Hand-over note after the customer visit

The customer supplies drive modules to builders of small ground robots for inspection and farm work. They want a rubber track drive pod: a self-contained unit with its own motor and motor control. Two pods make a robot, which steers by running them at different speeds. Their customers don't want to build a drivetrain or find room for electronics. They expect to sell 200 pods a year and want one article that fits either side of a robot.

**What it must do**
- Carry 3.4 kg per pod besides its own weight.
- Run at 0.85 m/s or more, equally well both ways.
- Climb a 15° slope without a time limit.
- Run on 24 V and draw about 36 W when working normally.
- Survive a jammed track: 7.34 N m at the driven wheel.
- Cross kerb edges without damage when they push the track inward.

**Limits**
- At most 430 mm long, 75 mm wide and 115 mm high, without the lead.
- At most 2.5 kg.

**What it fits**
- Two clamps for 25.4 mm cross tubes, 225.5 mm apart between centres. Each takes four M4 screws in a 26 mm square.
- The robot's lead, which ends in a four-pole M12 L-coded socket. It brings 24 V, ground and servo pulses of 1 to 2 ms (neutral 1.5 ms), and takes 5 V at up to 1 A back to the receiver.

**Where it works**
- Outdoors in rain, mud and grit, at up to 40 °C. They ask for IP54.
- Tracks wear out, so the user must be able to change one with ordinary hand tools while the pod stays on the robot.

**Cost**
They can pay if our unit cost stays under 700 euros at this volume, with tooling spread over the first two years. Nobody will fund expensive tools for 200 pods a year.

**Design reasoning**

**What the track has to pull**

I allow 2.04 kg for the pod, so with its payload it weighs (2.04 + 3.4) × 9.81 = 53 N. A 15° slope takes 53 × sin 15° = 14 N, and rolling resistance of a tenth adds 5 N: 19 N in all.

A 32 mm planetary gearmotor gives 1.13 N m at 233 rpm on 1.5 A, which is 36 W at 24 V. Three gear meshes pass on about 93%, or 1.05 N m. At the track's cord line, 40.1 mm from the axle, that is 26 N at 0.98 m/s.

The jam sizes the metal. 7.34 N m at the same radius is 183 N in the track.

**A motor longer than the pod is wide**

Motor and gearhead are 89 mm long, and the pod may be 75 mm wide. The motor therefore lies along the pod, and a pair of mitre gears turns the drive through 90°.

The mitre gears can't sit on the sprocket's axle. The wheel is 27 mm wide between plates 28.6 mm apart, which leaves 0.8 mm a side. They drive a cross shaft 60 mm behind the axle instead, and spur gears outside the side plate bridge the gap.

Two spur gears would each be 62 mm over the tips. With 6.2 mm of cover round them they would stand 74.4 mm high in a track loop that is 77.3 mm inside, and a kerb would push the track onto the cover. Three gears of module 1 and 30 teeth are only 32 mm across, under a 44.4 mm cover.

**Gears that survive the jam**

At a 15 mm pitch radius the tooth force is 7.34 / 0.015 = 489 N. Over 8 mm of face, with a form factor of 0.36, that bends the tooth at 170 MPa, so the gears are case-hardened 16MnCr5. The gear keys bear at 7.34 / 0.006 / (8 × 1.5) = 102 MPa.

The mitre gears are a stock pair, module 1.25 with 20 teeth, which avoids bevel cutting for 200 sets a year. At their mean radius of 10.4 mm they push sideways with 707 N tangentially and 182 N radially, and with 182 N along the shaft. A 6804 bearing on the pinion's hub, right behind the teeth, takes the thrust and carries the side load. The motor's shaft slides in the pinion; it gives the torque and keeps the pinion from tilting, so the gearhead still feels some side load. One milled mount holds gearhead and bearing in line.

**Frame: milled, not cast**

The frame is two 9.5 mm plates, 47.6 mm over their faces. One is milled in one piece with the box for motor and electronics; the other closes the box and carries the drive. A die-casting tool at, say, 20,000 euros would add 50 euros a pod over 400 pods, and the bearing seats would still need machining. I mill both from 6061-T6 and anodise them. The bay's corners have a 6.3 mm radius, so a 12 mm cutter can run round them.

The clamp holes, connector and outline are symmetrical about the line through both axles. Turned over about its length, the same pod fits the other side of the robot.

**Track and wheels**

The track is natural rubber, moulded round an aramid cord that fixes its length and pitch. It has 33 lugs inside and 66 cleats outside.

Both wheels are the same PA6-GF30 moulding on the same aluminium hub, so one mould serves 400 wheels a year. A keyed bore drives the sprocket, and two bearing seats carry the idler. A 2.8 mm rib round each wheel runs in a groove through the lugs. The groove is 10 mm wide at its mouth, so it gathers a track that is 3.6 mm to one side.

I leave out road wheels for cost and mass. The lower run can move in 6.5 mm before its lugs land on UHMW strips on the body.

**Tension by screw, and room to change the track**

In one direction of drive the tight run goes round the idler, which then feels 2 × 183 = 366 N in a jam. A spring would have to be stronger than that or let the track go slack. Two M5 swing bolts pull the idler's axle outward instead, and a screw at each end clamps it.

To come off sideways, the lugs must rise 4 mm over the rib on both wheels, which takes 2 × π × 4 = 25 mm of track. Moving the idler 13 mm inward frees 26 mm, and the upper run's arch adds 1.5 mm. The body's end is hollowed for the wheel. Another 5 mm outward takes up stretch.

**Bearings and sealing**

The drive axle is hardened stainless 420 in two sealed 6801 bearings. One is fixed in the side plate; the other floats, so length errors can't load them. A double-lip seal runs on the axle where it enters the gear room.

Sponge gaskets 1.5 mm thick lie in 1 mm rebates under the side plate and gear cover. The rims close metal to metal, so the squeeze is always 33%. O-rings seal the connector and the two countersunk mount screws.

**Electronics and wires**

The driver board sits behind the motor on the side plate, with a thermal pad to carry its heat into the aluminium. Its firmware, not written yet, is to limit the current to 15 A for one second and 7 A after that, and to less when a thermistor on the motor reads hot. Power wires are AWG 16. No wire crosses a moving joint, and the supply wires have enough loop to be plugged in with the side plate lying beside the housing.

**Building and servicing it**

The connector and then the idler go into the housing. Motor, gears, sprocket and board are built up on the side plate, which then closes the housing with eight screws. The spur gears are greased and covered, and the track goes on last. To change it, the user loosens both axle screws, takes off both nuts, pushes the idler in and slides the track off on the cover side.

**Check against the brief**

- **Size:** met. Length is 389 of 430 mm with the idler right out, width 65 of 75 mm over cover and track, height 102 of 115 mm over the arched upper run.
- **Mass:** met, 2.04 of 2.5 kg.
- **Payload:** met. With the pod's weight it is 53 N; all of it midway on the 10 mm idler axle, 28.6 mm between the plates, gives 53 × 28.6 / 4 / 98 = 4 MPa.
- **Speed:** met, 0.98 m/s at 24 V against 0.85. Whether it runs equally well both ways is to be tested, as the tight run differs.
- **Slope:** 26 N against 19 N; the track's own drag is to be tested, and so is the motor's heat in the closed box on a lasting climb.
- **Supply:** met for the motor, 1.5 A × 24 V = 36 W. The 5 V output adds 5 W or more when the receiver draws its full 1 A.
- **Jam at 7.34 N m:** the spur gears and their keys hold by calculation, at 170 MPa against a yield of some 590 and 102 against some 340; the mitre gears, the side load on the gearhead and the drive as a whole are to be tested. Held at 7 A, the winding makes 7² × 24 / 15 = 78 W; how long it bears that must be worked out before release.
- **Kerbs:** to be tested.
- **Clamps, M12 connector, either side:** met, with clamp screws that reach no more than 6 mm into the plate. Two of the holes are blind, and behind others a wheel turns 0.8 mm away. The robot must reverse the command to the turned pod.
- **Servo command and 5 V output:** to be tested; the controller's firmware is still to be written.
- **IP54, mud, grit and 40 °C:** to be tested.
- **Track change:** the idler's travel and the arch free 27.5 mm of track against the 25 mm needed, which is a thin margin; the work on a robot, with a 3 mm hex key and an 8 mm spanner, is to be tested.
- **Cost:** not costed. Milled frame parts, one wheel mould and stock mitre gears serve it, but the track needs a mould too. Parts, labour and both moulds over 400 pods must be added up against 700 euros.

Some weak spots stay open. The box has no vent or drain, so damp drawn in as it cools stays there; the housing needs a membrane vent. Nothing takes up track stretch by itself, and uneven nuts set the idler askew. Without road wheels the ground run is soft between the wheels. The gear cover stands 1.5 mm beyond the track and will touch a wall first. The customer must still be asked whether tensioning by hand, the soft run and the exposed cover will do.

design.py (build123d, millimetres) builds the pieces and their assembly, and ends with product, the parts list, where each made piece names the folder of its shop programs. Its other words: bodies: what moves as one, the first standing still; joins: how the copies of a body hold; joints: a tree, each at 0 in the pose drawn; after: joints that move first; holds_by: the pair that keeps a setting, or hand, or load; flexible: thin and springy; stops: copies that meet at the end of a range; couples: gears, screws, belts and cables; rolls: how it runs on the floor; cables: drawn only; order: each copy with the way it comes from, and how far; show: about six seconds of the product at work; comes_out: pulls right out; along: threaded on before the wire is fixed; bends: pressed aside as the other moves; in_place: wound, tied or threaded where it sits; carries: the load of its use; yearly: how many are made in a year; spec: the ratings, loads, sizes and flows of such a product; drives: what moves each axis; tools: tool points with their payload. Part 1 of 2:

FILE: design.py
"""Rubber track drive pod: a 24 V gearmotor and its driver inside a milled frame, driving a cleated track."""
import math

from build123d import *


# Envelope; x runs toward the drive end, and the gear cover faces -y
LENGTH = 384.2
END_D = 95.3  # over the cleats, round each wheel
AXLE_Z = END_D / 2
CENTRES = LENGTH - END_D
DRIVE_X = CENTRES / 2
IDLER_X = -CENTRES / 2

# Track
TRACK_W = 63.5
TRACK_T = 5.2
TRACK_ARCH = 6.5  # the stiff upper run stands this far above the wheels
LIFT_OFF = 20  # degrees short of the top at which it leaves them
CLEAT_H = 3.8
CLEAT_TOP = (4.8, 49)  # along and across the track
CLEAT_FOOT = (6.6, 63.2)
CLEAT_START = 2.5  # first cleat, from the middle of the lower run
ROOT = 0.3  # cleats and lugs start this far inside the band
LUGS = 33  # two cleats to each lug
LUG_H = 7.5
LUG_FOOT = (11, 24)
LUG_TIP = (4.5, 22)
GUIDE_GROOVE = (3.8, 10, 4.5)  # in each lug: width at the floor and at the mouth, which gathers the rib from 3.6 aside, and depth
CORD_PLY = (58, 0.8)  # width and thickness

# Wheels
WHEEL_R = END_D / 2 - CLEAT_H - TRACK_T
WHEEL_W = 27
WHEEL_TEETH = 10
WHEEL_WEB = 2.8  # also the rib that guides the lugs
GUIDE_R = WHEEL_R - LUG_H + GUIDE_GROOVE[2] - 0.5
WHEEL_WALL = 2.2
WHEEL_RIB = 1.8
WHEEL_DRAFT = 0.7
WHEEL_CORNER_R = 1
WHEEL_FLOOR_R = 0.6
POCKET_W = 12
POCKET_DEPTH = 8.3
HUB_D = 24
HUB_W = 21
HUB_GROOVE = (22.4, 3)  # diameter and width, keys the hub in the wheel

# Track's cord line: a whole number of lugs, at the pitch of the wheels
ARCH_R = TRACK_ARCH / (1 - math.cos(math.radians(LIFT_OFF)))
ARCH_RUN = ARCH_R * math.sin(math.radians(LIFT_OFF))
CORD_R = (CENTRES + ARCH_R * math.radians(LIFT_OFF) - ARCH_RUN) / (math.pi * (LUGS / WHEEL_TEETH - 1))
LUG_PITCH = 2 * math.pi * CORD_R / WHEEL_TEETH
FIRST_LUG = CENTRES / 2 + CLEAT_START
DRIVE_TURN = math.degrees((FIRST_LUG - CENTRES) % LUG_PITCH / CORD_R) - 90
IDLER_TURN = math.degrees(FIRST_LUG % LUG_PITCH / CORD_R) - 90

# Frame
FRAME_W = 47.6
WAIST = 47.6
PLATE_T = 9.5
OUTER_Y = FRAME_W / 2
INNER_Y = OUTER_Y - PLATE_T
END_R = 28
BLEND_R = 20
NOSE_CENTRE_X = -139.5
NOSE_X = -167  # flat under the tension nut
EDGE = 0.4
LEAD_IN = 0.3
SEAT_LEAD_IN = 0.5  # where the side plate's shafts and the idler's axle enter unseen
GASKET_T = 1.5  # closed-cell sponge
GASKET_GAP = 1  # depth of the rebates that squeeze the gaskets
GASKET_LAND = 0.6  # rim outside a rebate, which seats metal on metal
GASKET_INSET = GASKET_LAND + 0.1
HOUSING_H = FRAME_W - PLATE_T
REBATE_Z = HOUSING_H - GASKET_GAP
BODY_END_X = 102
BODY_R = (6.7, 8)  # corners at the idler's end and at the sprocket's
HOLLOW_R = WHEEL_R + 0.8  # of the body's other end, which the slackened idler enters
WALL = 2.6
FLOOR_T = 3.6  # round the connector
MOTOR_FLOOR_T = 2.4
BAY_X = -89.5  # end of the bay for motor and board
BAY_R = 6.3
BOSS_R = 3
GEAR_BAY_R = 15
MOTOR_FLOOR_X = (-63, 74.5)  # runs on past the tips of the pinion's teeth
STRIP = (25.4, 0.8)  # width and thickness of the slide strips
STRIP_END = 21  # from the axes' level, where they end round the body's corners
CLAMP_X = (-107, 118.5)  # two squares of M4 holes for the 25.4 mm tube clamps
CLAMP_PITCH = 26
CLAMP_HOLES = [(x + i * CLAMP_PITCH / 2, j * CLAMP_PITCH / 2) for x in CLAMP_X for i in (-1, 1) for j in (1, -1)]
BLIND_CLAMP_HOLES = [(CLAMP_X[0] + CLAMP_PITCH / 2, side * CLAMP_PITCH / 2) for side in (1, -1)]  # these lie under the body
OPEN_CLAMP_HOLES = [at for at in CLAMP_HOLES if at not in BLIND_CLAMP_HOLES]
CLAMP_DEPTH = 6.3  # of the blind ones
CONNECTOR_X = -75

# Threads: pitch, tap drill, clearance hole
THREADS = {2.5: (0.45, 2.05, 2.7), 3: (0.5, 2.5, 3.4), 4: (0.7, 3.3, 4.5), 5: (0.8, 4.2, 5.3), 12: (1, 11, 12.5)}
RUN_OUT = 2  # pitches of tap drill below a thread
COUNTERBORE = (4.8, 2.7)  # diameter and depth, for ISO 4762 M2.5
COUNTERSINK_D = 6.8  # for ISO 10642 M3
SCREW_ROW = 20.8
SCREW_PITCH = 50
SCREW_X = [-46.5 + k * SCREW_PITCH for k in range(3)]
CORNER_SCREW = (-91, 19.3)
PLATE_SCREWS = [(x, side * z) for x, z in (CORNER_SCREW, *((x, SCREW_ROW) for x in SCREW_X)) for side in (1, -1)]
BODY_TAP_DEPTH = 9.5
PLATE_TAP_DEPTH = 6.8
DOWEL_D = 3
DOWEL_L = 8
DOWEL_DEPTH = 4.5
DOWEL_FIT = 0.02  # under size where it is pressed, over size where it slides
DOWEL_DRILL = (2.8, 0.7)  # diameter, and depth beyond the reamer
LOCATING_DOWEL = (96.3, 16.3)
LOCATING_DEPTH = 3.5  # of its hole in the side plate, which has the gears' pocket behind it
CLOCKING_DOWEL = (SCREW_X[0] + SCREW_PITCH / 2, SCREW_ROW)
BODY_DOWELS = [CLOCKING_DOWEL, LOCATING_DOWEL]
DOWEL_SLOT_L = 4.5  # the clocking dowel enters a slot, so that the two can't bind

# Bearings: bore, outside, width, inner ring's outside. The ring that turns under the load is always pressed
B688 = (8, 16, 5, 10.6)
B6800 = (10, 19, 5, 12.9)
B6801 = (12, 21, 5, 14.9)
B6803 = (17, 26, 5, 19.9)
B6804 = (20, 32, 7, 23.8)
RING_FIT = 0.01  # a seat is under size where its outer ring is pressed in, over size where it floats
JOURNAL_FIT = 0.01  # ground over size where an inner ring, hub or gear is pressed on
SMALL_JOURNAL_FIT = 0.005  # k5, under the 688
END_PLAY = 0.2  # on each side of a floating ring
LIP_D = 19
LIP_T = 0.8
CROSS_LIP_D = 24
PLATE_SEAT = B6801[2]  # depth of both seats in the side plate
PLATE_SEAT_Y = -INNER_Y - PLATE_SEAT
AXLE_BACK_Y = OUTER_Y - LIP_T - END_PLAY  # the drive axle's second bearing floats, clear of its lip
GEAR_FLOOR_Y = 17.2  # floor of the gear bay, round the cross shaft's bearing
CROSS_BACK_Y = GEAR_FLOOR_Y - 2 * END_PLAY  # that bearing floats too
SEAT_RELIEF = (2.5, 0.4)  # narrower than its seat, and depth: clears the inner ring
SHAFT_SEAL = (15, 21, 3)  # shaft, outside, width
SEAL_BOSS = (26, SHAFT_SEAL[2] + END_PLAY)  # diameter and height; it reaches into the sprocket's recess

# Tensioner
RECESS = (36.6, 12.7, 6.7)  # length, width, depth
SLACK = 13  # idler's travel inward: enough for the lugs to pass over both wheels' ribs at once
TAKE_UP = 5  # and outward
AXLE_END_D = 8
AXLE_FLATS = 7
SLOT_W = AXLE_FLATS + 0.2
SLOT_R = 2.1
EYE = (12, 6, 30, 16)  # DIN 444 B M5x30: eye, width, length, thread
EYE_SEAT_Y = OUTER_Y - RECESS[2]
EYE_Y = EYE_SEAT_Y + EYE[1] / 2
ROD_HOLE_D = 5.5
ROD_HOLE_DEPTH = 11
EYE_WAY_IN = NOSE_CENTRE_X + (RECESS[0] - EYE[0]) / 2 - IDLER_X - 0.05  # the bolt drops in with its eye at the recess's inner end
WASHER = (5.3, 10, 1)
IDLER_AXLE_L = 2 * (EYE_SEAT_Y - 0.2)  # ends short of the eyes, so that they clamp the plates
IDLER_JOURNAL_D = B6800[0] - 0.03
IDLER_PLAY = 0.05  # between collar or spacer and its plate, until the axle screw closes it
IDLER_COLLAR_D = 12.8
IDLER_FLAT_Y = INNER_Y - IDLER_PLAY
IDLER_TAP_DEPTH = 10.5
IDLER_SHOULDER_Y = HUB_W / 2 + END_PLAY  # the screws clamp the axle, and the inner rings float between collar and spacer
IDLER_SPACER = (AXLE_END_D + 0.1, IDLER_COLLAR_D, IDLER_FLAT_Y - IDLER_SHOULDER_Y)  # bore, outside, length
HUB_SEAT = B6800[2]  # the outer rings are pressed home
HUB_FLOOR_Y = HUB_W / 2 - HUB_SEAT - SEAT_RELIEF[1]

# Gear cover
COVER_CENTRES = 63.5
COVER_X = DRIVE_X - COVER_CENTRES / 2
COVER_R = 22.2
COVER_T = 9.4
COVER_EDGE_R = 1
COVER_SCREW_R = 19.1
GEAR_ROOM = (16.6, 5.7)  # radius and depth; it ends under the counterbores
CLIP_ROOM = (10, 7.8)  # for the circlips and shaft ends
COVER_GASKET_R = GEAR_ROOM[0] + 0.1  # its inner edge
GEAR_POCKET_DEPTH = 3.3
THROUGH_SCREWS = [(DRIVE_X - COVER_CENTRES, side * COVER_SCREW_R) for side in (1, -1)]  # these go on into the housing
COVER_SCREWS = [(x, side * COVER_SCREW_R) for x in (COVER_X, DRIVE_X) for side in (1, -1)] + [
    (COVER_X + side * (COVER_CENTRES / 2 + COVER_SCREW_R), 0) for side in (1, -1)]

# Transfer gears, 1:1
MODULE = 1
GEAR_TEETH = 30
PRESSURE_ANGLE = 20
BACKLASH = 0.08
GEAR_D = MODULE * (GEAR_TEETH + 2)
GEAR_FACE = 8
GEAR_BORE = 12
MIDDLE_X = DRIVE_X - MODULE * GEAR_TEETH
CROSS_X = MIDDLE_X - MODULE * GEAR_TEETH
GEAR_Y = GEAR_POCKET_DEPTH - OUTER_Y - 0.5
GEAR_PLAY = 0.15  # between a gear and its circlip
CLIP_Y = GEAR_Y - GEAR_FACE - GEAR_PLAY
SHAFT_END = 2  # from the circlip's inner face
CLIP_12 = (11.5, 1, 1.1, 3.3, 1.8)  # DIN 471: groove, thickness, groove width, lug, ring width
CLIP_8 = (7.6, 0.8, 0.9, 3.2, 1.5)
BUSH = (8, 10, 8)
SHIM = (8, 14, 0.2)  # DIN 988, between the middle gear and its circlip
PIN_CLIP_Y = CLIP_Y - SHIM[2]
PIN_D = 7.97
PIN_PRESS = 0.025
PIN_COLLAR_D = 13

# Keys to DIN 6885: width, length, depth in the shaft, depth in the hub; none bears over 105 MPa at stall
MOTOR_KEY = (3, 16, 1.8, 1.4)  # round-ended, as the gearhead has it; the others are square-ended and bear over their whole length
MITRE_KEY = (3, 12, 1.8, 1.4)
GEAR_KEY = (4, 8, 2.5, 1.8)
HUB_KEY = (4, 10, 2.5, 1.8)
KEYSEAT_R = 1.3  # a square-ended key's seat runs on past it by its corners
GEAR_KEY_Y = (GEAR_Y + CLIP_Y) / 2

# Mitre gears: a stock pair, each carried by a bearing on its own hub
MITRE_MODULE = 1.25
MITRE_TEETH = 20
MITRE_FACE = 6
MITRE_BACKLASH = 0.16
MITRE_DISTANCE = 23  # apex to back
MITRE_LENGTH = 13.8  # through the bore
MITRE_BORE = 10
MITRE_HUB = (B6804[0], 9)  # diameter and length
MITRE_PRESS = 0.02  # of the cross shaft in its gear
MITRE_STEP_D = B6803[0]  # js5: the pressed shaft swells it to a k5 fit in its bearing
MITRE_KEY_Y = PLATE_SEAT_Y + MITRE_LENGTH - MITRE_KEY[1] / 2

# Shafts
JOURNAL_D = GEAR_BORE + JOURNAL_FIT
AXLE_SUNK = 0.3  # below the mounting face, so that a clamp's foot clears it
SEAL_NOSE = (14, 0.9)  # diameter and length of the cone that leads the axle's collar into the seal
AXLE_SPACER = (GEAR_BORE + 0.1, 14.5, AXLE_BACK_Y - B6801[2] - HUB_FLOOR_Y)  # bore, outside, length
GEAR_SPACER = (*AXLE_SPACER[:2], PLATE_SEAT_Y - GEAR_Y)
CROSS_SPACER = (GEAR_SPACER[0], 19.5, GEAR_SPACER[2])
CROSS_WAIST_D = 9.8

# Gearmotor and its mount
MOTOR_D = 32
MOTOR_L = 57
GEARHEAD_L = 32
PILOT = (20, 2.5)
PILOT_PLAY = 0.02
MOTOR_PCD = 26
MOTOR_SCREWS = [(i * MOTOR_PCD / math.sqrt(8), j * MOTOR_PCD / math.sqrt(8)) for i in (1, -1) for j in (1, -1)]
MOTOR_TAP_DEPTH = 7
MOTOR_SHAFT_IN = 10
CARRIER = (16, 2)  # diameter and thickness of the planet carrier, which keeps the shaft in the gearhead
MOTOR_SHAFT = (MITRE_BORE - 0.02, 27)  # it slides in the pinion, and takes none of its thrust
MOTOR_KEY_Z = 17.5  # middle of its keyseat, from the gearhead's face
TERMINAL_R = 13
TERMINAL_L = 3.5
THERMISTOR = (3, 4, 2)  # along y, z and x
THERMISTOR_AT = (-7, 10)  # on the motor's end cap, from its axis
MOTOR_Y = PLATE_SEAT_Y + MITRE_DISTANCE
MOTOR_H = MOTOR_Y + INNER_Y  # of its axis over the side plate
MOTOR_X = 51
MOTOR_BACK_X = MOTOR_X - GEARHEAD_L - MOTOR_L
MOUNT_X = (24, CROSS_X - MITRE_DISTANCE + MITRE_HUB[1])
MOUNT_W = 39.4
MOUNT_WALL = 4.5
MOUNT_WAIST = 34.4  # passes between the housing's bosses
MOUNT_NOTCH_R = 8
MOUNT_H = 35.4
MOUNT_GAP = 6.5  # between the motor's wall and the pinion's
PINION_LIP_D = 29
HEAD_WAY_D = 5.8  # the motor's screws go in through the pinion's seat
CRADLE_H = 8
CRADLE_SCREW_L = 14
CRADLE_TAP_DEPTH = 5.3  # blind, so that no water comes along the thread
SCREW_SEAL = (4, 1)  # O-ring round each cradle screw: bore and cord
SCREW_SEAL_SEAT = (6.2, 0.8)  # diameter and depth
CRADLE_D = MOTOR_D + 0.6
SHELF_H = 4
SHELF_SCREWS = [(MOTOR_X + MOUNT_WALL + MOUNT_GAP / 2, side * 15) for side in (1, -1)]
MOUNT_DOWELS = [(38, side * 16) for side in (1, -1)]
CRADLE_SCREWS = [(SCREW_X[-1] - SCREW_PITCH / 2, side * 16.2) for side in (1, -1)]  # the two countersunk heads in the side plate

# Driver board
BOARD = (47, 34, 1.6)
BOARD_R = 2
BOARD_X = -64.5
BOARD_HOLES = [(i * 20, j * 13.6) for i in (-1, 1) for j in (1, -1)]
BOARD_SCREWS = [(BOARD_X + u, v) for u, v in BOARD_HOLES]
LAND_R = 3.2
RELIEF_X = (-63, 21)  # pocket behind board and motor
RELIEF_W = 35
RELIEF_DEPTH = 7
RELIEF_R = 3.3
LIGHTENING = [(39.5, 32, 22), (-109, 20, 36)]  # more pockets in the side plate: x, length, width
PAD = (12, 22, 1.5)
PAD_X = -71.5
PAD_SEAT = 0.7
PAD_R = 3.1
PAD_PLAY = 0.1
STANDOFF = (2.7, 6, 0.5)
MOTOR_SOCKET = (4.6, -90)  # from the board's middle, and turn
SUPPLY_SOCKET = (19.8, 90)
# XT30 (2+2) plugs; each pole: place along and across the body, and diameter of its pin
POLES = [(-2.5, 0, 1.6), (2.5, 0, 1.6), (6.7, 1, 0.7), (6.7, -1, 0.7)]
PLUG_BODY = (-5.1, 8.5, 5.2)  # from, to, width
PLUG_KEY = 1.3  # the two cut corners that polarise it
PLUG_WALL = 0.6
PIN_PLAY = 0.2  # in the board's holes
HEADER_BASE = 3
HEADER_H = 10.2
PLUG_H = 15.2  # mated
BOARD_Y = -INNER_Y + STANDOFF[2] + BOARD[2]
PLUG_Y = BOARD_Y + PLUG_H

# Connector: M12 x 1 L-coded panel plug, IEC 61076-2-111
CONNECTOR_D = 12
BARREL_L = 11.5
INSERT_D = 9.6
INSERT_BEAD = (10.4, 1)  # diameter and width, locks the insert in the shell
CONTACT_D = 1.5
CONNECTOR_SEAL = (CONNECTOR_D, 1.5)  # bore and cord
SEAL_GROOVE = (15.9, 1.2)  # diameter and depth
FLANGE = (18, 2.8)  # across flats and thickness
CONTACT_R = 2.65  # four contacts and the coding key are evenly spaced on it
INSERT_FACE = 2  # beyond the flange
CUP_D = 2.2
CUP_L = 3
FLOOR_Y = OUTER_Y - FLOOR_T
POWER_WIRE = 2  # AWG 16, PTFE
SIGNAL_WIRE = 1.1  # AWG 24
WIRE_BEND = 6.5

ON_BASE = (Align.CENTER, Align.CENTER, Align.MIN)
HANGING = (Align.CENTER, Align.CENTER, Align.MAX)


# Sketches and features that pieces share

def from_above(points, z):
    return [Location((x, y, z)) for x, y in points]


def from_below(points, z=0):
    return [Location((x, y, z), (180, 0, 0)) for x, y in points]


def tapped_hole(size, depth):
    pitch, core, _ = THREADS[size]
    CounterSinkHole(size / 2, size / 2 + 0.1, depth, 90)
    Hole(core / 2, depth + RUN_OUT * pitch)


def seat(d, depth, lead_in=LEAD_IN):
    Hole(d / 2, depth)
    Cone(d / 2, d / 2 + lead_in, lead_in, align=HANGING, mode=Mode.SUBTRACT)


def relieved_seat(bearing, fit, lead_in=LEAD_IN):
    _, outside, width, _ = bearing
    seat(outside + fit, width, lead_in)
    Hole((outside - SEAT_RELIEF[0]) / 2, width + SEAT_RELIEF[1])


def bevel(outline, z, size, way):
    """What a chamfer takes off the rim of an opening at z, which runs on along way."""
    with BuildPart(mode=Mode.PRIVATE) as cut:
        with BuildSketch(Plane.XY.offset(z)):
            add(outline)
            offset(amount=size)
        extrude(amount=size, dir=(0, 0, way), taper=45)
    return cut.part


def dowel_hole(fit, depth=DOWEL_DEPTH):
    seat(DOWEL_D + fit, depth)
    Hole(DOWEL_DRILL[0] / 2, depth + DOWEL_DRILL[1])


def polar(r, angle):
    return r * math.cos(angle), r * math.sin(angle)


def row(count, pitch):
    return [(k - (count - 1) / 2) * pitch for k in range(count)]


def plate_outline():
    with BuildSketch() as outline:
        with Locations(((NOSE_CENTRE_X + DRIVE_X) / 2, 0)):
            Rectangle(DRIVE_X - NOSE_CENTRE_X, WAIST)
        with Locations((NOSE_CENTRE_X, 0), (DRIVE_X, 0)):
            Circle(END_R)
        fillet(outline.vertices().filter_by(lambda v: abs(abs(v.Y) - WAIST / 2) < 0.01), BLEND_R)
        with Locations((NOSE_X, 0)):
            Rectangle(END_R, WAIST, align=(Align.MAX, Align.CENTER), mode=Mode.SUBTRACT)
    return outline.sketch


def body_outline(grow=0):
    hollow_x = IDLER_X + SLACK
    with BuildSketch() as outline:
        with Locations((hollow_x, 0)):
            Rectangle(BODY_END_X + grow - hollow_x, WAIST + 2 * grow, align=(Align.MIN, Align.CENTER))
            Circle(HOLLOW_R - grow, mode=Mode.SUBTRACT)
        for end, radius in zip((0, -1), BODY_R):
            fillet(outline.vertices().group_by(Axis.X)[end], radius + grow)
    return outline.sketch


def bay_outline(x0=BAY_X, x1=None):
    """The room for board and motor between the bosses; without x1 it runs on round the mitre gears."""
    side_z, through_x = WAIST / 2 - WALL, THROUGH_SCREWS[0][0]
    with BuildSketch() as outline:
        with Locations((x0, 0)):
            Rectangle((x1 or through_x) - x0, 2 * side_z, align=(Align.MIN, Align.CENTER))
        with Locations(*[Location((x, z), math.copysign(90, z)) for x, z in (*PLATE_SCREWS, CLOCKING_DOWEL) if abs(z) == SCREW_ROW]):
            Circle(BOSS_R, mode=Mode.SUBTRACT)
        if not x1:
            with Locations(*THROUGH_SCREWS):
                Circle(COVER_SCREW_R - GEAR_BAY_R, mode=Mode.SUBTRACT)
            with Locations((through_x, 0)):
                SlotCenterToCenter(2 * (CROSS_X - through_x), 2 * GEAR_BAY_R)
        fillet(outline.vertices().filter_by(lambda v: abs(abs(v.Y) - side_z) < 0.01), BAY_R)
    return outline.sketch


def bay_floors():
    """Each outline with the thickness of its floor: gear bay, connector's land, motor's room."""
    return [(bay_outline(), OUTER_Y - GEAR_FLOOR_Y), (bay_outline(BAY_X, MOTOR_FLOOR_X[1]), FLOOR_T), (bay_outline(*MOTOR_FLOOR_X), MOTOR_FLOOR_T)]


def dowel_slot():
    with BuildSketch() as outline:
        with Locations(CLOCKING_DOWEL):
            SlotOverall(DOWEL_SLOT_L, DOWEL_D + DOWEL_FIT)
    return outline.sketch


def relief_outline():
    """The pockets in the side plate, round the lands that carry the board."""
    with BuildSketch() as outline:
        with Locations((sum(RELIEF_X) / 2, 0)):
            Rectangle(RELIEF_X[1] - RELIEF_X[0], RELIEF_W)
        with Locations(*[(x, z + math.copysign(LAND_R, z)) for x, z in BOARD_SCREWS if x > RELIEF_X[0]]):
            SlotCenterToCenter(2 * LAND_R, 2 * LAND_R, rotation=90, mode=Mode.SUBTRACT)
        fillet(outline.vertices().filter_by(lambda v: abs(abs(v.Y) - RELIEF_W / 2) < 0.01), RELIEF_R)
        for x, length, width in LIGHTENING:
            with Locations((x, 0)):
                RectangleRounded(length, width, RELIEF_R)
    return outline.sketch


def pad_outline(play=0):
    with BuildSketch() as outline:
        RectangleRounded(PAD[0] + 2 * play, PAD[1] + 2 * play, PAD_R)
    return outline.sketch


def recess_outline():
    with BuildSketch() as outline:
        with Locations((NOSE_CENTRE_X, 0)):
            SlotOverall(*RECESS[:2])
    return outline.sketch


def slot_outline():
    """The idler axle's slot, whose ends are its stops."""
    with BuildSketch() as outline:
        with Locations((IDLER_X + (SLACK - TAKE_UP) / 2, 0)):
            RectangleRounded(SLACK + TAKE_UP + AXLE_END_D, SLOT_W, SLOT_R)
    return outline.sketch


def cover_outline(r, centres=COVER_CENTRES):
    with BuildSketch() as outline:
        with Locations((DRIVE_X - centres / 2, 0)):
            SlotCenterToCenter(centres, 2 * r)
    return outline.sketch


def mount_outline():
    with BuildSketch() as outline:
        with Locations((sum(MOUNT_X) / 2, 0)):
            RectangleRounded(MOUNT_X[1] - MOUNT_X[0], MOUNT_W, 2)
        with Locations(*[(SCREW_X[-1], side * (MOUNT_WAIST / 2 + MOUNT_NOTCH_R)) for side in (1, -1)]):
            Circle(MOUNT_NOTCH_R, mode=Mode.SUBTRACT)
    return outline.sketch


def track_outline(r):
    """The loop that lies r from both axes, starting under the idler."""
    with BuildLine() as loop:
        edge = Line((IDLER_X, -r), (DRIVE_X, -r))
        for radius, angle in ((r, 180 - LIFT_OFF), (r + ARCH_R, LIFT_OFF)):
            edge = JernArc(edge @ 1, edge % 1, radius, angle)
        edge = Line(edge @ 1, (IDLER_X + ARCH_RUN, r + TRACK_ARCH))
        for radius, angle in ((r + ARCH_R, LIFT_OFF), (r, 180 - LIFT_OFF)):
            edge = JernArc(edge @ 1, edge % 1, radius, angle)
    return loop.line


def track_places(count, r):
    """Evenly spaced planes on the track, r from the axes, with z pointing out of the loop."""
    edges, planes = track_outline(CORD_R).edges(), []
    path = Wire(edges)
    for k in range(count):
        t = (FIRST_LUG / path.length + k / count) % 1
        out = (path % t).cross(Vector(0, 0, 1))
        planes.append(Plane(path @ t + out * (r - CORD_R), x_dir=path % t, z_dir=out))
    return planes


def track_band(inner_r, outer_r):
    with BuildSketch() as band:
        make_face(track_outline(outer_r).edges())
        make_face(track_outline(inner_r).edges(), mode=Mode.SUBTRACT)
    return band.sketch


def turned_section(steps):
    """Half section in the XZ plane, from (diameter, z) corners."""
    with BuildSketch(Plane.XZ) as section:
        Polygon(*[(d / 2, z) for d, z in steps], align=None)
    return section.sketch


def keyseat(key, shaft_d, z):
    width, length, depth, _ = key
    with BuildSketch(Plane.YZ.offset(shaft_d / 2 - depth)) as floor:
        with Locations((0, z)):
            if key == MOTOR_KEY:
                SlotOverall(length, width, rotation=90)
            else:
                RectangleRounded(width, length + 2 * KEYSEAT_R, KEYSEAT_R)
    return floor.sketch


def keyway(key, bore):
    width, _, _, depth = key
    with BuildSketch() as section:
        Rectangle(bore / 2 + depth, width, align=(Align.MIN, Align.CENTER))
    return section.sketch


def tooth_gap(module, teeth, backlash):
    """One involute gap about +x, from the root circle to beyond the tips."""
    pitch_r, pressure = module * teeth / 2, math.radians(PRESSURE_ANGLE)
    base_r, root_r = pitch_r * math.cos(pressure), pitch_r - 1.25 * module

    def half_angle(r):
        roll = math.acos(min(base_r / r, 1))
        return (math.pi * module / 2 + backlash) / (2 * pitch_r) + math.tan(roll) - roll - math.tan(pressure) + pressure

    radii = (max(base_r, root_r) + 0.1 * module, pitch_r, pitch_r + 1.2 * module)
    with BuildSketch() as gap:
        with BuildLine():
            flanks = [ThreePointArc(*[polar(r, side * half_angle(r)) for r in radii]) for side in (1, -1)]
            Polyline(flanks[0] @ 0, *[polar(root_r, side * half_angle(root_r)) for side in (1, -1)], flanks[1] @ 0)
            Line(flanks[0] @ 1, flanks[1] @ 1)
        make_face()
    return gap.sketch


# Frame

def make_housing():
    """Flat plate and body in one; z = 0 is the mounting face."""
    with BuildPart() as housing:
        extrude(plate_outline(), PLATE_T)
        chamfer(housing.faces().sort_by(Axis.Z)[0].edges(), EDGE)
        extrude(Plane.XY.offset(PLATE_T) * body_outline(), HOUSING_H - PLATE_T)
        extrude(Plane.XY.offset(REBATE_Z) * body_outline(-GASKET_LAND), GASKET_GAP, mode=Mode.SUBTRACT)
        for outline, floor in bay_floors():
            extrude(Plane.XY.offset(floor) * outline, HOUSING_H, mode=Mode.SUBTRACT)
        with Locations((DRIVE_X, 0, PLATE_T)):
            seat(B6801[1] + RING_FIT, PLATE_T - LIP_T, SEAT_LEAD_IN)
        with Locations(*from_below([(DRIVE_X, 0)])):
            seat(LIP_D, LIP_T)
        with Locations((CROSS_X, 0, OUTER_Y - GEAR_FLOOR_Y)):
            relieved_seat(B688, RING_FIT, SEAT_LEAD_IN)
        with Locations(*from_above(PLATE_SCREWS + THROUGH_SCREWS, REBATE_Z)):
            tapped_hole(2.5, BODY_TAP_DEPTH)
        with Locations(*from_above(BODY_DOWELS, REBATE_Z)):
            dowel_hole(-DOWEL_FIT)
        for holes, depth in ((BLIND_CLAMP_HOLES, CLAMP_DEPTH), (OPEN_CLAMP_HOLES, PLATE_T)):
            with Locations(*from_below(holes)):
                tapped_hole(4, depth)
        with Locations(*from_below([(CONNECTOR_X, 0)])):
            Hole(CONNECTOR_D / 2, FLOOR_T)
        extrude(recess_outline(), RECESS[2], mode=Mode.SUBTRACT)
        extrude(slot_outline(), PLATE_T, mode=Mode.SUBTRACT)
        add([bevel(recess_outline(), 0, LEAD_IN, 1), bevel(slot_outline(), PLATE_T, SEAT_LEAD_IN, -1)], mode=Mode.SUBTRACT)
        with Locations(Plane((NOSE_X, 0, OUTER_Y - EYE_Y), z_dir=(-1, 0, 0))):
            Hole(ROD_HOLE_D / 2, ROD_HOLE_DEPTH)
    return housing.part


def make_side_plate():
    """Closes the housing and carries the drive; z = 0 is its inner face."""
    with BuildPart() as plate:
        extrude(plate_outline(), PLATE_T)
        chamfer(plate.faces().sort_by(Axis.Z)[-1].edges(), EDGE)
        extrude(relief_outline(), RELIEF_DEPTH, mode=Mode.SUBTRACT)
        extrude(Pos(PAD_X, 0) * pad_outline(PAD_PLAY), PAD_SEAT, mode=Mode.SUBTRACT)
        extrude(Plane.XY.offset(PLATE_T) * cover_outline(GEAR_ROOM[0], DRIVE_X - CROSS_X), -GEAR_POCKET_DEPTH, mode=Mode.SUBTRACT)
        with Locations((DRIVE_X, 0)):
            Cylinder(SEAL_BOSS[0] / 2, SEAL_BOSS[1], align=HANGING)
        for x, bearing, boss, lip_d in ((DRIVE_X, B6801, SEAL_BOSS[1], LIP_D), (CROSS_X, B6803, 0, CROSS_LIP_D)):
            with Locations(*from_below([(x, 0)], -boss)):
                seat(bearing[1] - RING_FIT, boss + PLATE_SEAT)
                Hole(lip_d / 2)
        with Locations((MIDDLE_X, 0, PLATE_T - GEAR_POCKET_DEPTH)):
            seat(BUSH[0], PLATE_T)
        with Locations(*from_below([LOCATING_DOWEL])):
            dowel_hole(DOWEL_FIT, LOCATING_DEPTH)
        extrude(dowel_slot(), DOWEL_DEPTH, mode=Mode.SUBTRACT)
        add(bevel(dowel_slot(), 0, LEAD_IN, 1), mode=Mode.SUBTRACT)
        with Locations(*from_below(MOUNT_DOWELS)):
            dowel_hole(-DOWEL_FIT)
        with Locations(*from_below(SHELF_SCREWS)):
            tapped_hole(3, PLATE_TAP_DEPTH)
        with Locations(*from_below(BOARD_SCREWS), *from_above(COVER_SCREWS, PLATE_T)):
            tapped_hole(2.5, PLATE_TAP_DEPTH)
        with Locations(*from_above(PLATE_SCREWS, PLATE_T)):
            CounterBoreHole(THREADS[2.5][2] / 2, COUNTERBORE[0] / 2, COUNTERBORE[1])
        with Locations(*from_above(THROUGH_SCREWS, PLATE_T)):
            Hole(THREADS[2.5][2] / 2)
        with Locations(*from_above(CRADLE_SCREWS, PLATE_T)):
            CounterSinkHole(THREADS[3][2] / 2, COUNTERSINK_D / 2, counter_sink_angle=90)
        with Locations(*from_below(CRADLE_SCREWS)):
            Hole(SCREW_SEAL_SEAT[0] / 2, SCREW_SEAL_SEAT[1])
        extrude(Plane.XY.offset(PLATE_T) * recess_outline(), -RECESS[2], mode=Mode.SUBTRACT)
        extrude(slot_outline(), PLATE_T, mode=Mode.SUBTRACT)
        add([bevel(recess_outline(), PLATE_T, LEAD_IN, -1), bevel(slot_outline(), 0, SEAT_LEAD_IN, 1)], mode=Mode.SUBTRACT)
        with Locations(Plane((NOSE_X, 0, EYE_Y - INNER_Y), z_dir=(-1, 0, 0))):
            Hole(ROD_HOLE_D / 2, ROD_HOLE_DEPTH)
    return plate.part


def make_gear_cover():
    with BuildPart() as cover:
        extrude(cover_outline(COVER_R), COVER_T)
        fillet(cover.faces().sort_by(Axis.Z)[-1].edges(), COVER_EDGE_R)
        for r, depth in ((COVER_R - GASKET_LAND, GASKET_GAP), GEAR_ROOM, CLIP_ROOM):
            extrude(cover_outline(r), depth, mode=Mode.SUBTRACT)
        with Locations(*from_above(THROUGH_SCREWS + COVER_SCREWS, COVER_T)):
            CounterBoreHole(THREADS[2.5][2] / 2, COUNTERBORE[0] / 2, COUNTERBORE[1])
    return cover.part


def make_motor_mount():
    """Cradle, a wall for the gearhead, and one for the pinion's bearing, bored in line; z = 0 lies on the side plate."""
    with BuildPart() as mount:
        extrude(mount_outline(), MOUNT_H)
        with Locations((MOTOR_X, 0, CRADLE_H)):
            Box(MOUNT_W, MOUNT_W, MOUNT_H, align=(Align.MAX, Align.CENTER, Align.MIN), mode=Mode.SUBTRACT)
        with Locations((MOTOR_X + MOUNT_WALL, 0, SHELF_H)):
            Box(MOUNT_GAP, MOUNT_W, MOUNT_H, align=(Align.MIN, Align.CENTER, Align.MIN), mode=Mode.SUBTRACT)
        with Locations(Plane((MOUNT_X[1], 0, MOTOR_H), x_dir=(0, 1, 0), z_dir=(1, 0, 0))):
            seat(B6804[1] - RING_FIT, B6804[2])
            Hole(PINION_LIP_D / 2, MOUNT_X[1] - MOTOR_X - MOUNT_WALL)
            with Locations(*MOTOR_SCREWS):
                Hole(HEAD_WAY_D / 2, MOUNT_X[1] - MOTOR_X - MOUNT_WALL)
        with Locations(Plane((MOTOR_X, 0, MOTOR_H), x_dir=(0, 1, 0), z_dir=(-1, 0, 0))):
            Cylinder(CRADLE_D / 2, MOUNT_W, align=ON_BASE, mode=Mode.SUBTRACT)
            seat(PILOT[0] + PILOT_PLAY, MOUNT_WALL)
            with Locations(*MOTOR_SCREWS):
                Hole(THREADS[3][2] / 2, MOUNT_WALL)
        with Locations(*from_below(CRADLE_SCREWS)):
            tapped_hole(3, CRADLE_TAP_DEPTH)
        with Locations(*from_below(MOUNT_DOWELS)):
            seat(DOWEL_D + DOWEL_FIT, CRADLE_H)
        with Locations(*from_below(SHELF_SCREWS)):
            Hole(THREADS[3][2] / 2, SHELF_H)
    return mount.part


def make_body_gasket():
    with BuildPart() as gasket:
        extrude(body_outline(-GASKET_INSET), GASKET_T)
        extrude(bay_outline(), GASKET_T, mode=Mode.SUBTRACT)
        with Locations(*PLATE_SCREWS, *THROUGH_SCREWS):
            Hole(THREADS[2.5][2] / 2)
        with Locations(*BODY_DOWELS):
            Hole(DOWEL_D / 2 + 0.1)
    return gasket.part


def make_cover_gasket():
    with BuildPart() as gasket:
        extrude(cover_outline(COVER_R - GASKET_INSET), GASKET_T)
        extrude(cover_outline(COVER_GASKET_R), GASKET_T, mode=Mode.SUBTRACT)
        with Locations(*THROUGH_SCREWS, *COVER_SCREWS):
            Hole(THREADS[2.5][2] / 2)
    return gasket.part


def make_slide_strip():
    """Wear tape along the body and part way round its corners."""
    with BuildPart() as strip:
        extrude(body_outline(STRIP[1]), STRIP[0] / 2, both=True)
        extrude(body_outline(), STRIP[0], both=True, mode=Mode.SUBTRACT)
        split(bisect_by=Plane((0, STRIP_END, 0), z_dir=(0, 1, 0)))
    return strip.part


# Track and wheels

def make_cleat():
    with BuildPart() as cleat:
        for z, (along, across) in ((-ROOT, CLEAT_FOOT), (CLEAT_H, CLEAT_TOP)):
            with BuildSketch(Plane.XY.offset(z)):
                SlotOverall(across, along, rotation=90)
        loft(ruled=True)
    return cleat.part


def make_lug():
    with BuildPart() as lug:
        for z, size in ((ROOT, LUG_FOOT), (-LUG_H, LUG_TIP)):
            with BuildSketch(Plane.XY.offset(z)):
                Rectangle(*size)
        loft(ruled=True)
        floor_w, tip_w, depth = GUIDE_GROOVE
        with BuildSketch(Plane.YZ):
            Polygon((-tip_w / 2, -LUG_H), (tip_w / 2, -LUG_H), (floor_w / 2, depth - LUG_H), (-floor_w / 2, depth - LUG_H), align=None)
        extrude(amount=LUG_FOOT[0], both=True, mode=Mode.SUBTRACT)
    return lug.part


def make_track_cord():
    """The ply that keeps the track's length and pitch; its turns of cord are drawn as one band"""
    width, thickness = CORD_PLY
    with BuildPart() as cord:
        extrude(track_band(CORD_R - thickness / 2, CORD_R + thickness / 2), width / 2, both=True)
        with Locations((0, -CORD_R)):
            Box(thickness, thickness / 2, TRACK_W)  # the cord's ends, tied to the mould's core and trimmed flush
    return cord.part


def make_track():
    """One moulding, cured round the cord; z runs across it."""
    cleat, lug, cord = make_cleat(), make_lug(), make_track_cord()
    with BuildPart() as track:
        extrude(track_band(WHEEL_R, WHEEL_R + TRACK_T), TRACK_W / 2, both=True)
        with Locations(*track_places(2 * LUGS, WHEEL_R + TRACK_T)):
            add(cleat)
        with Locations(*track_places(LUGS, WHEEL_R)):
            add(lug)
        add(cord, mode=Mode.SUBTRACT)
    return track.part


def wheel_rim(inset):
    """The toothed outline, moved inward by inset."""
    with BuildSketch() as outline:
        Circle(WHEEL_R - inset)
        with PolarLocations(WHEEL_R - POCKET_DEPTH + POCKET_W, WHEEL_TEETH):
            SlotCenterToCenter(POCKET_W, POCKET_W + 2 * inset, mode=Mode.SUBTRACT)
    return outline.sketch


def wheel_cell():
    """The hollow under one tooth, between two ribs."""
    with BuildSketch() as outline:
        add(wheel_rim(WHEEL_WALL))
        Circle(HUB_D / 2 + WHEEL_WALL, mode=Mode.SUBTRACT)
        for angle, offset, side in ((0, WHEEL_RIB / 2, Align.MAX), (360 / WHEEL_TEETH, -WHEEL_RIB / 2, Align.MIN)):
            with Locations(Rot(0, 0, angle) * Pos(0, offset)):
                Rectangle(END_D, END_D, align=(Align.CENTER, side), mode=Mode.SUBTRACT)
        fillet(outline.vertices(), WHEEL_CORNER_R)
    return outline.sketch


def make_wheel():
    """Sprocket and idler alike: ten pockets with a guide rib across their floors, moulded round the hub."""
    with BuildPart() as cell:
        extrude(Plane.XY.offset(WHEEL_W / 2) * wheel_cell(), (WHEEL_W - WHEEL_WEB) / 2, dir=(0, 0, -1), taper=WHEEL_DRAFT)
        fillet(cell.faces().sort_by(Axis.Z)[0].edges(), WHEEL_FLOOR_R)
    with BuildPart() as wheel:
        extrude(wheel_rim(0), WHEEL_W / 2, taper=WHEEL_DRAFT)
        Cylinder(GUIDE_R, WHEEL_WEB / 2, align=ON_BASE)
        with PolarLocations(0, WHEEL_TEETH):
            add(cell.part, mode=Mode.SUBTRACT)
        with Locations((0, 0, HUB_W / 2)):
            Cylinder(HUB_D / 2 + 2 * WHEEL_WALL, WHEEL_W, align=ON_BASE, mode=Mode.SUBTRACT)
        mirror(about=Plane.XY)
        revolve(turned_section(hub_outside(0)), Axis.Z, mode=Mode.SUBTRACT)
    return wheel.part


def hub_outside(bore):
    groove_d, groove_w = HUB_GROOVE
    half = [(groove_d, groove_w / 2), (HUB_D, groove_w / 2), (HUB_D, HUB_W / 2), (bore, HUB_W / 2)]
    return [(d, -z) for d, z in reversed(half)] + half


def make_wheel_hub():
    """Knurled outside; its keyed bore serves the sprocket, its two seats the idler."""
    with BuildPart() as hub:
        revolve(turned_section(hub_outside(B6801[0])), Axis.Z)
        with Locations(*from_above([(0, 0)], HUB_W / 2), *from_below([(0, 0)], -HUB_W / 2)):
            relieved_seat(B6800, -RING_FIT)
        with Locations(*from_above([(0, 0)], HUB_FLOOR_Y), *from_below([(0, 0)], -HUB_FLOOR_Y)):
            seat(B6801[0], HUB_FLOOR_Y)
        extrude(keyway(HUB_KEY, B6801[0]), HUB_W, both=True, mode=Mode.SUBTRACT)
    return hub.part


# Shafts: z = 0 is the pod's middle plane, and z points to the gear cover

def gear_end():
    """Corners of a shaft from the gear's seat outward: circlip groove and chamfered end."""
    groove_d, _, groove_w, _, _ = CLIP_12
    d, clip, end = JOURNAL_D, -CLIP_Y, -CLIP_Y + SHAFT_END
    return [(d, clip), (groove_d, clip), (groove_d, clip + groove_w), (d, clip + groove_w), (d, end - LEAD_IN), (d - 2 * LEAD_IN, end), (0, end)]


def drive_axle_steps():
    """The collar lies between the sprocket's hub and the side plate's bearing, and the seal runs on it."""
    d, back, collar_d = JOURNAL_D, AXLE_SUNK - OUTER_Y, SHAFT_SEAL[0]
    return [(0, back), (d - 2 * LEAD_IN, back), (d, back + LEAD_IN), (d, HUB_FLOOR_Y), (collar_d, HUB_FLOOR_Y),
            (collar_d, INNER_Y - SEAL_NOSE[1]), (SEAL_NOSE[0], INNER_Y), (d, INNER_Y), *gear_end()]


def make_drive_axle():
    with BuildPart() as axle:
        revolve(turned_section(drive_axle_steps()), Axis.Z)
        extrude(keyseat(HUB_KEY, B6801[0], 0), B6801[0], mode=Mode.SUBTRACT)
        extrude(keyseat(GEAR_KEY, GEAR_BORE, -GEAR_KEY_Y), GEAR_BORE, mode=Mode.SUBTRACT)
    return axle.part


def cross_shaft_steps():
    """It is pressed through the mitre gear from the cover's side, up to its shoulder."""
    d, seat_d, back, toe = B688[0] + SMALL_JOURNAL_FIT, MITRE_BORE + MITRE_PRESS, -CROSS_BACK_Y - B688[2], -PLATE_SEAT_Y - MITRE_LENGTH
    return [(0, back), (d - 2 * LEAD_IN, back), (d, back + LEAD_IN), (d, -CROSS_BACK_Y), (CROSS_WAIST_D, -CROSS_BACK_Y), (CROSS_WAIST_D, toe - SEAT_LEAD_IN),
            (seat_d, toe), (seat_d, -PLATE_SEAT_Y), (JOURNAL_D, -PLATE_SEAT_Y), *gear_end()]


def make_cross_shaft():
    with BuildPart() as shaft:
        revolve(turned_section(cross_shaft_steps()), Axis.Z)
        extrude(keyseat(MITRE_KEY, MITRE_BORE, -MITRE_KEY_Y), MITRE_BORE, mode=Mode.SUBTRACT)
        extrude(keyseat(GEAR_KEY, GEAR_BORE, -GEAR_KEY_Y), GEAR_BORE, mode=Mode.SUBTRACT)
    return shaft.part


def idler_axle_steps():
    """It stands on its collar in the housing; the wheel and then the spacer are dropped over it."""
    d, end, shoulder = IDLER_JOURNAL_D, IDLER_AXLE_L / 2, IDLER_SHOULDER_Y
    tip = [(AXLE_END_D, end - LEAD_IN), (AXLE_END_D - 2 * LEAD_IN, end), (0, end)]
    return [*[(size, -z) for size, z in reversed(tip)], (AXLE_END_D, -IDLER_FLAT_Y), (IDLER_COLLAR_D, -IDLER_FLAT_Y), (IDLER_COLLAR_D, -shoulder),
            (d, -shoulder), (d, shoulder - LEAD_IN), (d - 2 * LEAD_IN, shoulder), (AXLE_END_D, shoulder), *tip]


def make_idler_axle():
    with BuildPart() as axle:
        revolve(turned_section(idler_axle_steps()), Axis.Z)
        with Locations(*[(0, i * (AXLE_FLATS + AXLE_END_D) / 2, j * (IDLER_FLAT_Y + PLATE_T / 2)) for i in (1, -1) for j in (1, -1)]):
            Box(AXLE_END_D, AXLE_END_D, PLATE_T, mode=Mode.SUBTRACT)
        with Locations(*from_above([(0, 0)], IDLER_AXLE_L / 2), *from_below([(0, 0)], -IDLER_AXLE_L / 2)):
            tapped_hole(5, IDLER_TAP_DEPTH)
    return axle.part


def make_ring(bore, outside, length):
    with BuildPart() as ring:
        Cylinder(outside / 2, length, align=ON_BASE)
        Hole(bore / 2)
    return ring.part


def make_axle_spacer():
    return make_ring(*AXLE_SPACER)


def make_gear_spacer():
    return make_ring(*GEAR_SPACER)


def make_cross_spacer():
    return make_ring(*CROSS_SPACER)


def make_idler_spacer():
    return make_ring(*IDLER_SPACER)


def gear_pin_steps():
    groove_d, _, groove_w, _, _ = CLIP_8
    d, floor, face = BUSH[0] + PIN_PRESS, PLATE_T - GEAR_POCKET_DEPTH, -GEAR_Y - INNER_Y
    clip, end = -PIN_CLIP_Y - INNER_Y, -CLIP_Y - INNER_Y + SHAFT_END
    return [(0, 0), (d - 2 * LEAD_IN, 0), (d, 2 * LEAD_IN), (d, floor), (PIN_COLLAR_D, floor), (PIN_COLLAR_D, face), (PIN_D, face), (PIN_D, clip),
            (groove_d, clip), (groove_d, clip + groove_w), (PIN_D, clip + groove_w), (PIN_D, end - LEAD_IN), (PIN_D - 2 * LEAD_IN, end), (0, end)]


def make_gear_pin():
    """Carries the middle gear; z = 0 is flush with the side plate's inner face."""
    with BuildPart() as pin:
        revolve(turned_section(gear_pin_steps()), Axis.Z)
    return pin.part


# Gears

def make_spur_gear(keyed):
    gap = tooth_gap(MODULE, GEAR_TEETH, BACKLASH)
    with BuildPart() as gear:
        with BuildSketch():
            Circle(GEAR_D / 2)
            with PolarLocations(0, GEAR_TEETH, 180 / GEAR_TEETH):
                add(gap, mode=Mode.SUBTRACT)
        extrude(amount=GEAR_FACE)
        if keyed:
            extrude(keyway(GEAR_KEY, GEAR_BORE), GEAR_FACE, mode=Mode.SUBTRACT)
        with Locations(*from_below([(0, 0)])):
            seat(GEAR_BORE if keyed else BUSH[1], GEAR_FACE)
    return gear.part


def make_keyed_gear():
    return make_spur_gear(True)


def make_middle_gear():
    return make_spur_gear(False)

def make_mitre(hub):
    """A stock mitre gear with the given corners of its hub: its back lies on z = 0 and its apex at z = MITRE_DISTANCE."""
    pitch_r = MITRE_MODULE * MITRE_TEETH / 2
    cone = pitch_r * math.sqrt(2)
    toe = 1 - MITRE_FACE / cone
    tip, back, front = MITRE_MODULE / math.sqrt(2), pitch_r + MITRE_HUB[1] - MITRE_DISTANCE, pitch_r - (MITRE_DISTANCE - MITRE_LENGTH) / toe
    corner = lambda rise, f: (2 * f * (pitch_r + rise), MITRE_DISTANCE - f * (pitch_r - rise))
    gap = Pos(-cone, 0) * tooth_gap(MITRE_MODULE, MITRE_TEETH * math.sqrt(2), MITRE_BACKLASH)
    sections = [Plane((f * pitch_r, 0, MITRE_DISTANCE - f * pitch_r), x_dir=(1, 0, 1), z_dir=(-1, 0, 1)) * scale(gap, f, about=(0, 0, 0)) for f in (1.1, toe - 0.1)]
    cutter = loft(sections, ruled=True)
    with BuildPart() as gear:
        revolve(turned_section([(MITRE_BORE, LEAD_IN), (MITRE_BORE + 2 * LEAD_IN, 0), *hub, corner(back, 1), corner(tip, 1), corner(tip, toe),
                                corner(front, toe), (MITRE_BORE, MITRE_LENGTH)]), Axis.Z)
        with PolarLocations(0, MITRE_TEETH, 180 / MITRE_TEETH):
            add(cutter, mode=Mode.SUBTRACT)
        extrude(keyway(MITRE_KEY, MITRE_BORE), MITRE_DISTANCE, mode=Mode.SUBTRACT)
    return gear.part


def hub_journal(d, length):
    return [(d - 2 * LEAD_IN, 0), (d, LEAD_IN), (d, length)]


def make_mitre_gear():
    return make_mitre([*hub_journal(MITRE_STEP_D, B6803[2]), (MITRE_HUB[0], B6803[2]), MITRE_HUB])


def make_mitre_pinion():
    return make_mitre(hub_journal(B6804[0] + JOURNAL_FIT, MITRE_HUB[1]))


# Gearmotor: z = 0 is the gearhead's face

def make_gearhead():
    with BuildPart() as gearhead:
        Cylinder(MOTOR_D / 2, GEARHEAD_L, align=HANGING)
        Cylinder(PILOT[0] / 2, PILOT[1], align=ON_BASE)
        chamfer([edge for z in (0, -1) for edge in gearhead.faces().sort_by(Axis.Z)[z].edges()], LEAD_IN)
        with Locations(*MOTOR_SCREWS):
            Hole(1.5, MOTOR_TAP_DEPTH)
        Hole(MOTOR_SHAFT[0] / 2 + 0.05, MOTOR_SHAFT_IN)
        with Locations((0, 0, CARRIER[1] / 2 - MOTOR_SHAFT_IN)):
            Cylinder(CARRIER[0] / 2 + 0.05, CARRIER[1] + 0.1, mode=Mode.SUBTRACT)
    return gearhead.part


def make_motor():
    with BuildPart() as motor:
        with Locations((0, 0, -GEARHEAD_L)):
            Cylinder(MOTOR_D / 2, MOTOR_L, align=HANGING)
        chamfer(motor.edges().filter_by(GeomType.CIRCLE), 0.6)
        with Locations((0, 0, -GEARHEAD_L - MOTOR_L)):
            Cylinder(6.5, 1.5, align=HANGING)  # rear bearing
            with Locations((0, TERMINAL_R), (0, -TERMINAL_R)):
                Box(2.8, 0.5, TERMINAL_L, align=HANGING)
    return motor.part


def make_motor_shaft():
    d, length = MOTOR_SHAFT
    with BuildPart() as shaft:
        revolve(turned_section([(0, -MOTOR_SHAFT_IN), (d, -MOTOR_SHAFT_IN), (d, length - LEAD_IN), (d - 2 * LEAD_IN, length), (0, length)]), Axis.Z)
        with Locations((0, 0, CARRIER[1] / 2 - MOTOR_SHAFT_IN)):
            Cylinder(CARRIER[0] / 2, CARRIER[1])
        extrude(keyseat(MOTOR_KEY, MITRE_BORE, MOTOR_KEY_Z), d, mode=Mode.SUBTRACT)
    return shaft.part


# Electrics

def make_driver_board():
    with BuildPart() as board:
        with BuildSketch():
            RectangleRounded(*BOARD[:2], BOARD_R)
        extrude(amount=BOARD[2])
        with Locations(*BOARD_HOLES):
            Hole(THREADS[2.5][2] / 2)
        for u, turn in (MOTOR_SOCKET, SUPPLY_SOCKET):
            for x, y, d in POLES:
                with Locations(Location((u, 0), turn) * Pos(x, y)):
                    Hole((d + PIN_PLAY) / 2)
    return board.part


def make_thermal_pad():
    with BuildPart() as pad:
        extrude(pad_outline(), PAD[2])
    return pad.part


def make_thermistor():
    with BuildPart() as thermistor:
        Box(*THERMISTOR, align=HANGING)
    return thermistor.part


def plug_outline(inset=0):
    x0, x1, width = PLUG_BODY
    with BuildSketch() as outline:
        with Locations(((x0 + x1) / 2, 0)):
            Rectangle(x1 - x0 - 2 * inset, width - 2 * inset)
        chamfer(outline.vertices().group_by(Axis.X)[0], PLUG_KEY - inset / 2)
    return outline.sketch


def make_header():
    """XT30 (2+2) upright header: a shroud round two power pins and two signal pins."""
    with BuildPart() as header:
        extrude(plug_outline(), HEADER_H)
        extrude(Plane.XY.offset(HEADER_BASE) * plug_outline(PLUG_WALL), HEADER_H, mode=Mode.SUBTRACT)
        for x, y, d in POLES:
            with Locations((x, y, -HEADER_BASE)):
                Cylinder(d / 2, HEADER_H + HEADER_BASE - 1, align=ON_BASE)
    return header.part


def make_plug():
    """XT30 (2+2) plug, drawn where it sits in the header; its sockets grip the split pins."""
    with BuildPart() as plug:
        extrude(Plane.XY.offset(HEADER_BASE) * plug_outline(PLUG_WALL + 0.05), HEADER_H - HEADER_BASE)
        extrude(Plane.XY.offset(HEADER_H) * plug_outline(), PLUG_H - HEADER_H)
        for x, y, d in POLES:
            with Locations(*from_below([(x, y)], HEADER_BASE)):
                Hole(d / 2 - 0.01, HEADER_H - HEADER_BASE)
    return plug.part


def contact_places():
    return [polar(CONTACT_R, math.radians(90 + 72 * k)) for k in range(1, 5)]


def make_connector_shell():
    """z = 0 is the flange's seat, and the barrel points to +z."""
    with BuildPart() as shell:
        with BuildSketch():
            RegularPolygon(FLANGE[0] / 2, 6, major_radius=False)
        extrude(amount=-FLANGE[1])
        Hole(SEAL_GROOVE[0] / 2, SEAL_GROOVE[1])
        with Locations((0, 0, -FLANGE[1])):
            Cylinder(CONNECTOR_D / 2, FLANGE[1] + BARREL_L, align=ON_BASE)
        chamfer(shell.faces().sort_by(Axis.Z)[-1].edges(), 0.5)
        Hole(INSERT_D / 2)
        Cylinder(INSERT_BEAD[0] / 2, INSERT_BEAD[1], mode=Mode.SUBTRACT)
    return shell.part


def make_connector_insert():
    with BuildPart() as insert:
        with Locations((0, 0, -FLANGE[1])):
            Cylinder(INSERT_D / 2, FLANGE[1] + INSERT_FACE, align=ON_BASE)
        Cylinder(INSERT_BEAD[0] / 2, INSERT_BEAD[1])
        with Locations((0, INSERT_D / 2 - 0.8, INSERT_FACE)):
            Box(1.2, 1.2, BARREL_L - 3, align=ON_BASE)  # coding key
        with Locations(*contact_places()):
            Hole(CONTACT_D / 2)
    return insert.part


def make_connector_pin():
    with BuildPart() as pin:
        with Locations((0, 0, -FLANGE[1])):
            Cylinder(CONTACT_D / 2, FLANGE[1] + BARREL_L - 3, align=ON_BASE)
            Cylinder(CUP_D / 2, CUP_L, align=HANGING)  # solder cup
        with Locations((0, 0, INSERT_FACE)):
            Cylinder(CUP_D / 2, 0.5, align=ON_BASE)  # collar
    return pin.part


# Standard parts

def make_o_ring(bore, cord):
    with BuildPart() as ring:
        Torus((bore + cord) / 2, cord / 2)
    return ring.part


def make_shaft_seal():
    """z = 0 is its dry side, with the dust lip; both lips are drawn a little into the shaft."""
    d, outside, width = SHAFT_SEAL
    lips = [(d + 2.4, 0.9), (d + 1.4, 2.5), (d - 0.2, 1.9), (d + 1, 1.1), (d - 0.2, 0.4), (d + 0.6, 0)]
    with BuildPart() as seal:
        revolve(turned_section([(outside, 0), (outside, width), (outside - 1.4, width), (outside - 1.4, 0.9), *lips]), Axis.Z)
    return seal.part


def hex_socket(across_flats, z):
    with BuildSketch(Plane.XY.offset(z)) as socket:
        RegularPolygon(across_flats / 2, 6, major_radius=False)
    return socket.sketch


def shank(d, length):
    return [(0, -length), (0.76 * d, -length), (d, 0.12 * d - length)]


def make_cap_screw(d, length):
    head, key = {2.5: (4.5, 2), 3: (5.5, 2.5)}[d]
    with BuildPart() as screw:
        revolve(turned_section([*shank(d, length), (d, 0), (head, 0), (head, 0.9 * d), (0.9 * head, d), (0, d)]), Axis.Z)
        extrude(hex_socket(key, d), -0.55 * d, mode=Mode.SUBTRACT)
    return screw.part


def make_countersunk_screw():
    with BuildPart() as screw:
        revolve(turned_section([*shank(3, CRADLE_SCREW_L), (3, -1.86), (6.72, 0), (0, 0)]), Axis.Z)
        extrude(hex_socket(2, 0), -1.3, mode=Mode.SUBTRACT)
    return screw.part


def make_button_screw():
    with BuildPart() as screw:
        with BuildSketch(Plane.XZ):
            with BuildLine():
                rim = Polyline((1.9, 2.75), (0, 2.75), *[(d / 2, z) for d, z in shank(5, 16)], (2.5, 0), (4.75, 0), (4.75, 0.4))
                RadiusArc(rim @ 0, rim @ 1, 6)
            make_face()
        revolve(axis=Axis.Z)
        extrude(hex_socket(3, 2.75), -1.65, mode=Mode.SUBTRACT)
    return screw.part


def make_lock_nut():
    with BuildPart() as nut:
        extrude(hex_socket(8, 0), 6.2)
        revolve(turned_section([(5, 0), (8, 0), (9.3, 0.5), (9.3, 4.2), (8, 4.7), (7.5, 4.7), (6.4, 6.2), (5, 6.2)]), Axis.Z, mode=Mode.INTERSECT)
    return nut.part


def make_swing_bolt():
    """The eye's axis is z, and the shank points to -x."""
    eye_d, width, length, _ = EYE
    with BuildPart() as bolt:
        with BuildSketch():
            Polygon((0, 0), (0, 2.5), (0.6 - length, 2.5), (-length, 1.9), (-length, 0), align=None)
        revolve(axis=Axis.X)
        Sphere(eye_d / 2)
        Box(3 * length, 2 * eye_d, width, mode=Mode.INTERSECT)
        Hole(2.55)
    return bolt.part


def make_dowel():
    with BuildPart() as dowel:
        Cylinder(DOWEL_D / 2, DOWEL_L, align=ON_BASE)
        chamfer(dowel.edges().filter_by(GeomType.CIRCLE), 0.3)
    return dowel.part


def make_key(key):
    """It lies along x, with its underside on z = 0."""
    width, length, _, _ = key
    with BuildPart() as part:
        if key == MOTOR_KEY:
            with BuildSketch():
                SlotOverall(length, width)
            extrude(amount=width)
            chamfer([edge for z in (0, -1) for edge in part.faces().sort_by(Axis.Z)[z].edges()], 0.2)
        else:
            Box(length, width, width, align=ON_BASE)
    return part.part


def make_circlip(clip):
    groove_d, thickness, _, lug, width = clip
    inner, lug_x = groove_d / 2, 2.7
    with BuildPart() as ring:
        with BuildSketch():
            with Locations((0, 0.2 * width)):
                Circle(inner + 0.8 * width)
            with Locations((-lug_x, -0.6 * inner), (lug_x, -0.6 * inner)):
                Rectangle(3, inner + lug, align=(Align.CENTER, Align.MAX))
            Circle(inner + lug, mode=Mode.INTERSECT)
            Circle(inner, mode=Mode.SUBTRACT)
            Rectangle(2.4, inner + 2 * lug, align=(Align.CENTER, Align.MAX), mode=Mode.SUBTRACT)
            with Locations(*[(side * lug_x, -math.sqrt((inner + lug - 1.5) ** 2 - lug_x**2)) for side in (1, -1)]):
                Circle(0.65, mode=Mode.SUBTRACT)  # for the pliers
        extrude(amount=thickness)
    return ring.part


def make_inner_ring(bearing):
    bore, _, width, ring_d = bearing
    return make_ring(bore, ring_d, width)


def make_outer_ring(bearing):
    """With its two seals."""
    bore, outside, width, ring_d = bearing
    seal_d = outside - (ring_d - bore)
    half = [(ring_d + 0.2, 0.3), (seal_d, 0.3), (seal_d, 0), (outside, 0)]
    with BuildPart() as ring:
        revolve(turned_section(half + [(d, width - z) for d, z in reversed(half)]), Axis.Z)
    return ring.part


# Places

def outward(x, y, z=0, turn=0):
    """With the piece's z toward the gear cover; z counts from the axes' level."""
    return Location((x, y, AXLE_Z + z), (90, 0, turn))


def inward(x, y, z=0, turn=0):
    """With the piece's z toward the mounting face."""
    return Location((x, y, AXLE_Z + z), (-90, 0, turn))


def on_motor(x, turn=0):
    return Plane((x, MOTOR_Y, AXLE_Z), x_dir=(0, -1, 0), z_dir=(1, 0, 0)).location * Rot(0, 0, turn)


def in_keyseat(key, shaft_d, z):
    return Plane((shaft_d / 2 - key[2], 0, z), x_dir=(0, 0, 1), z_dir=(1, 0, 0)).location


def on_board(socket):
    u, turn = socket
    return inward(BOARD_X + u, BOARD_Y, 0, turn)


if __name__ == "__main__":
    housing, side_plate, gear_cover, motor_mount = make_housing(), make_side_plate(), make_gear_cover(), make_motor_mount()
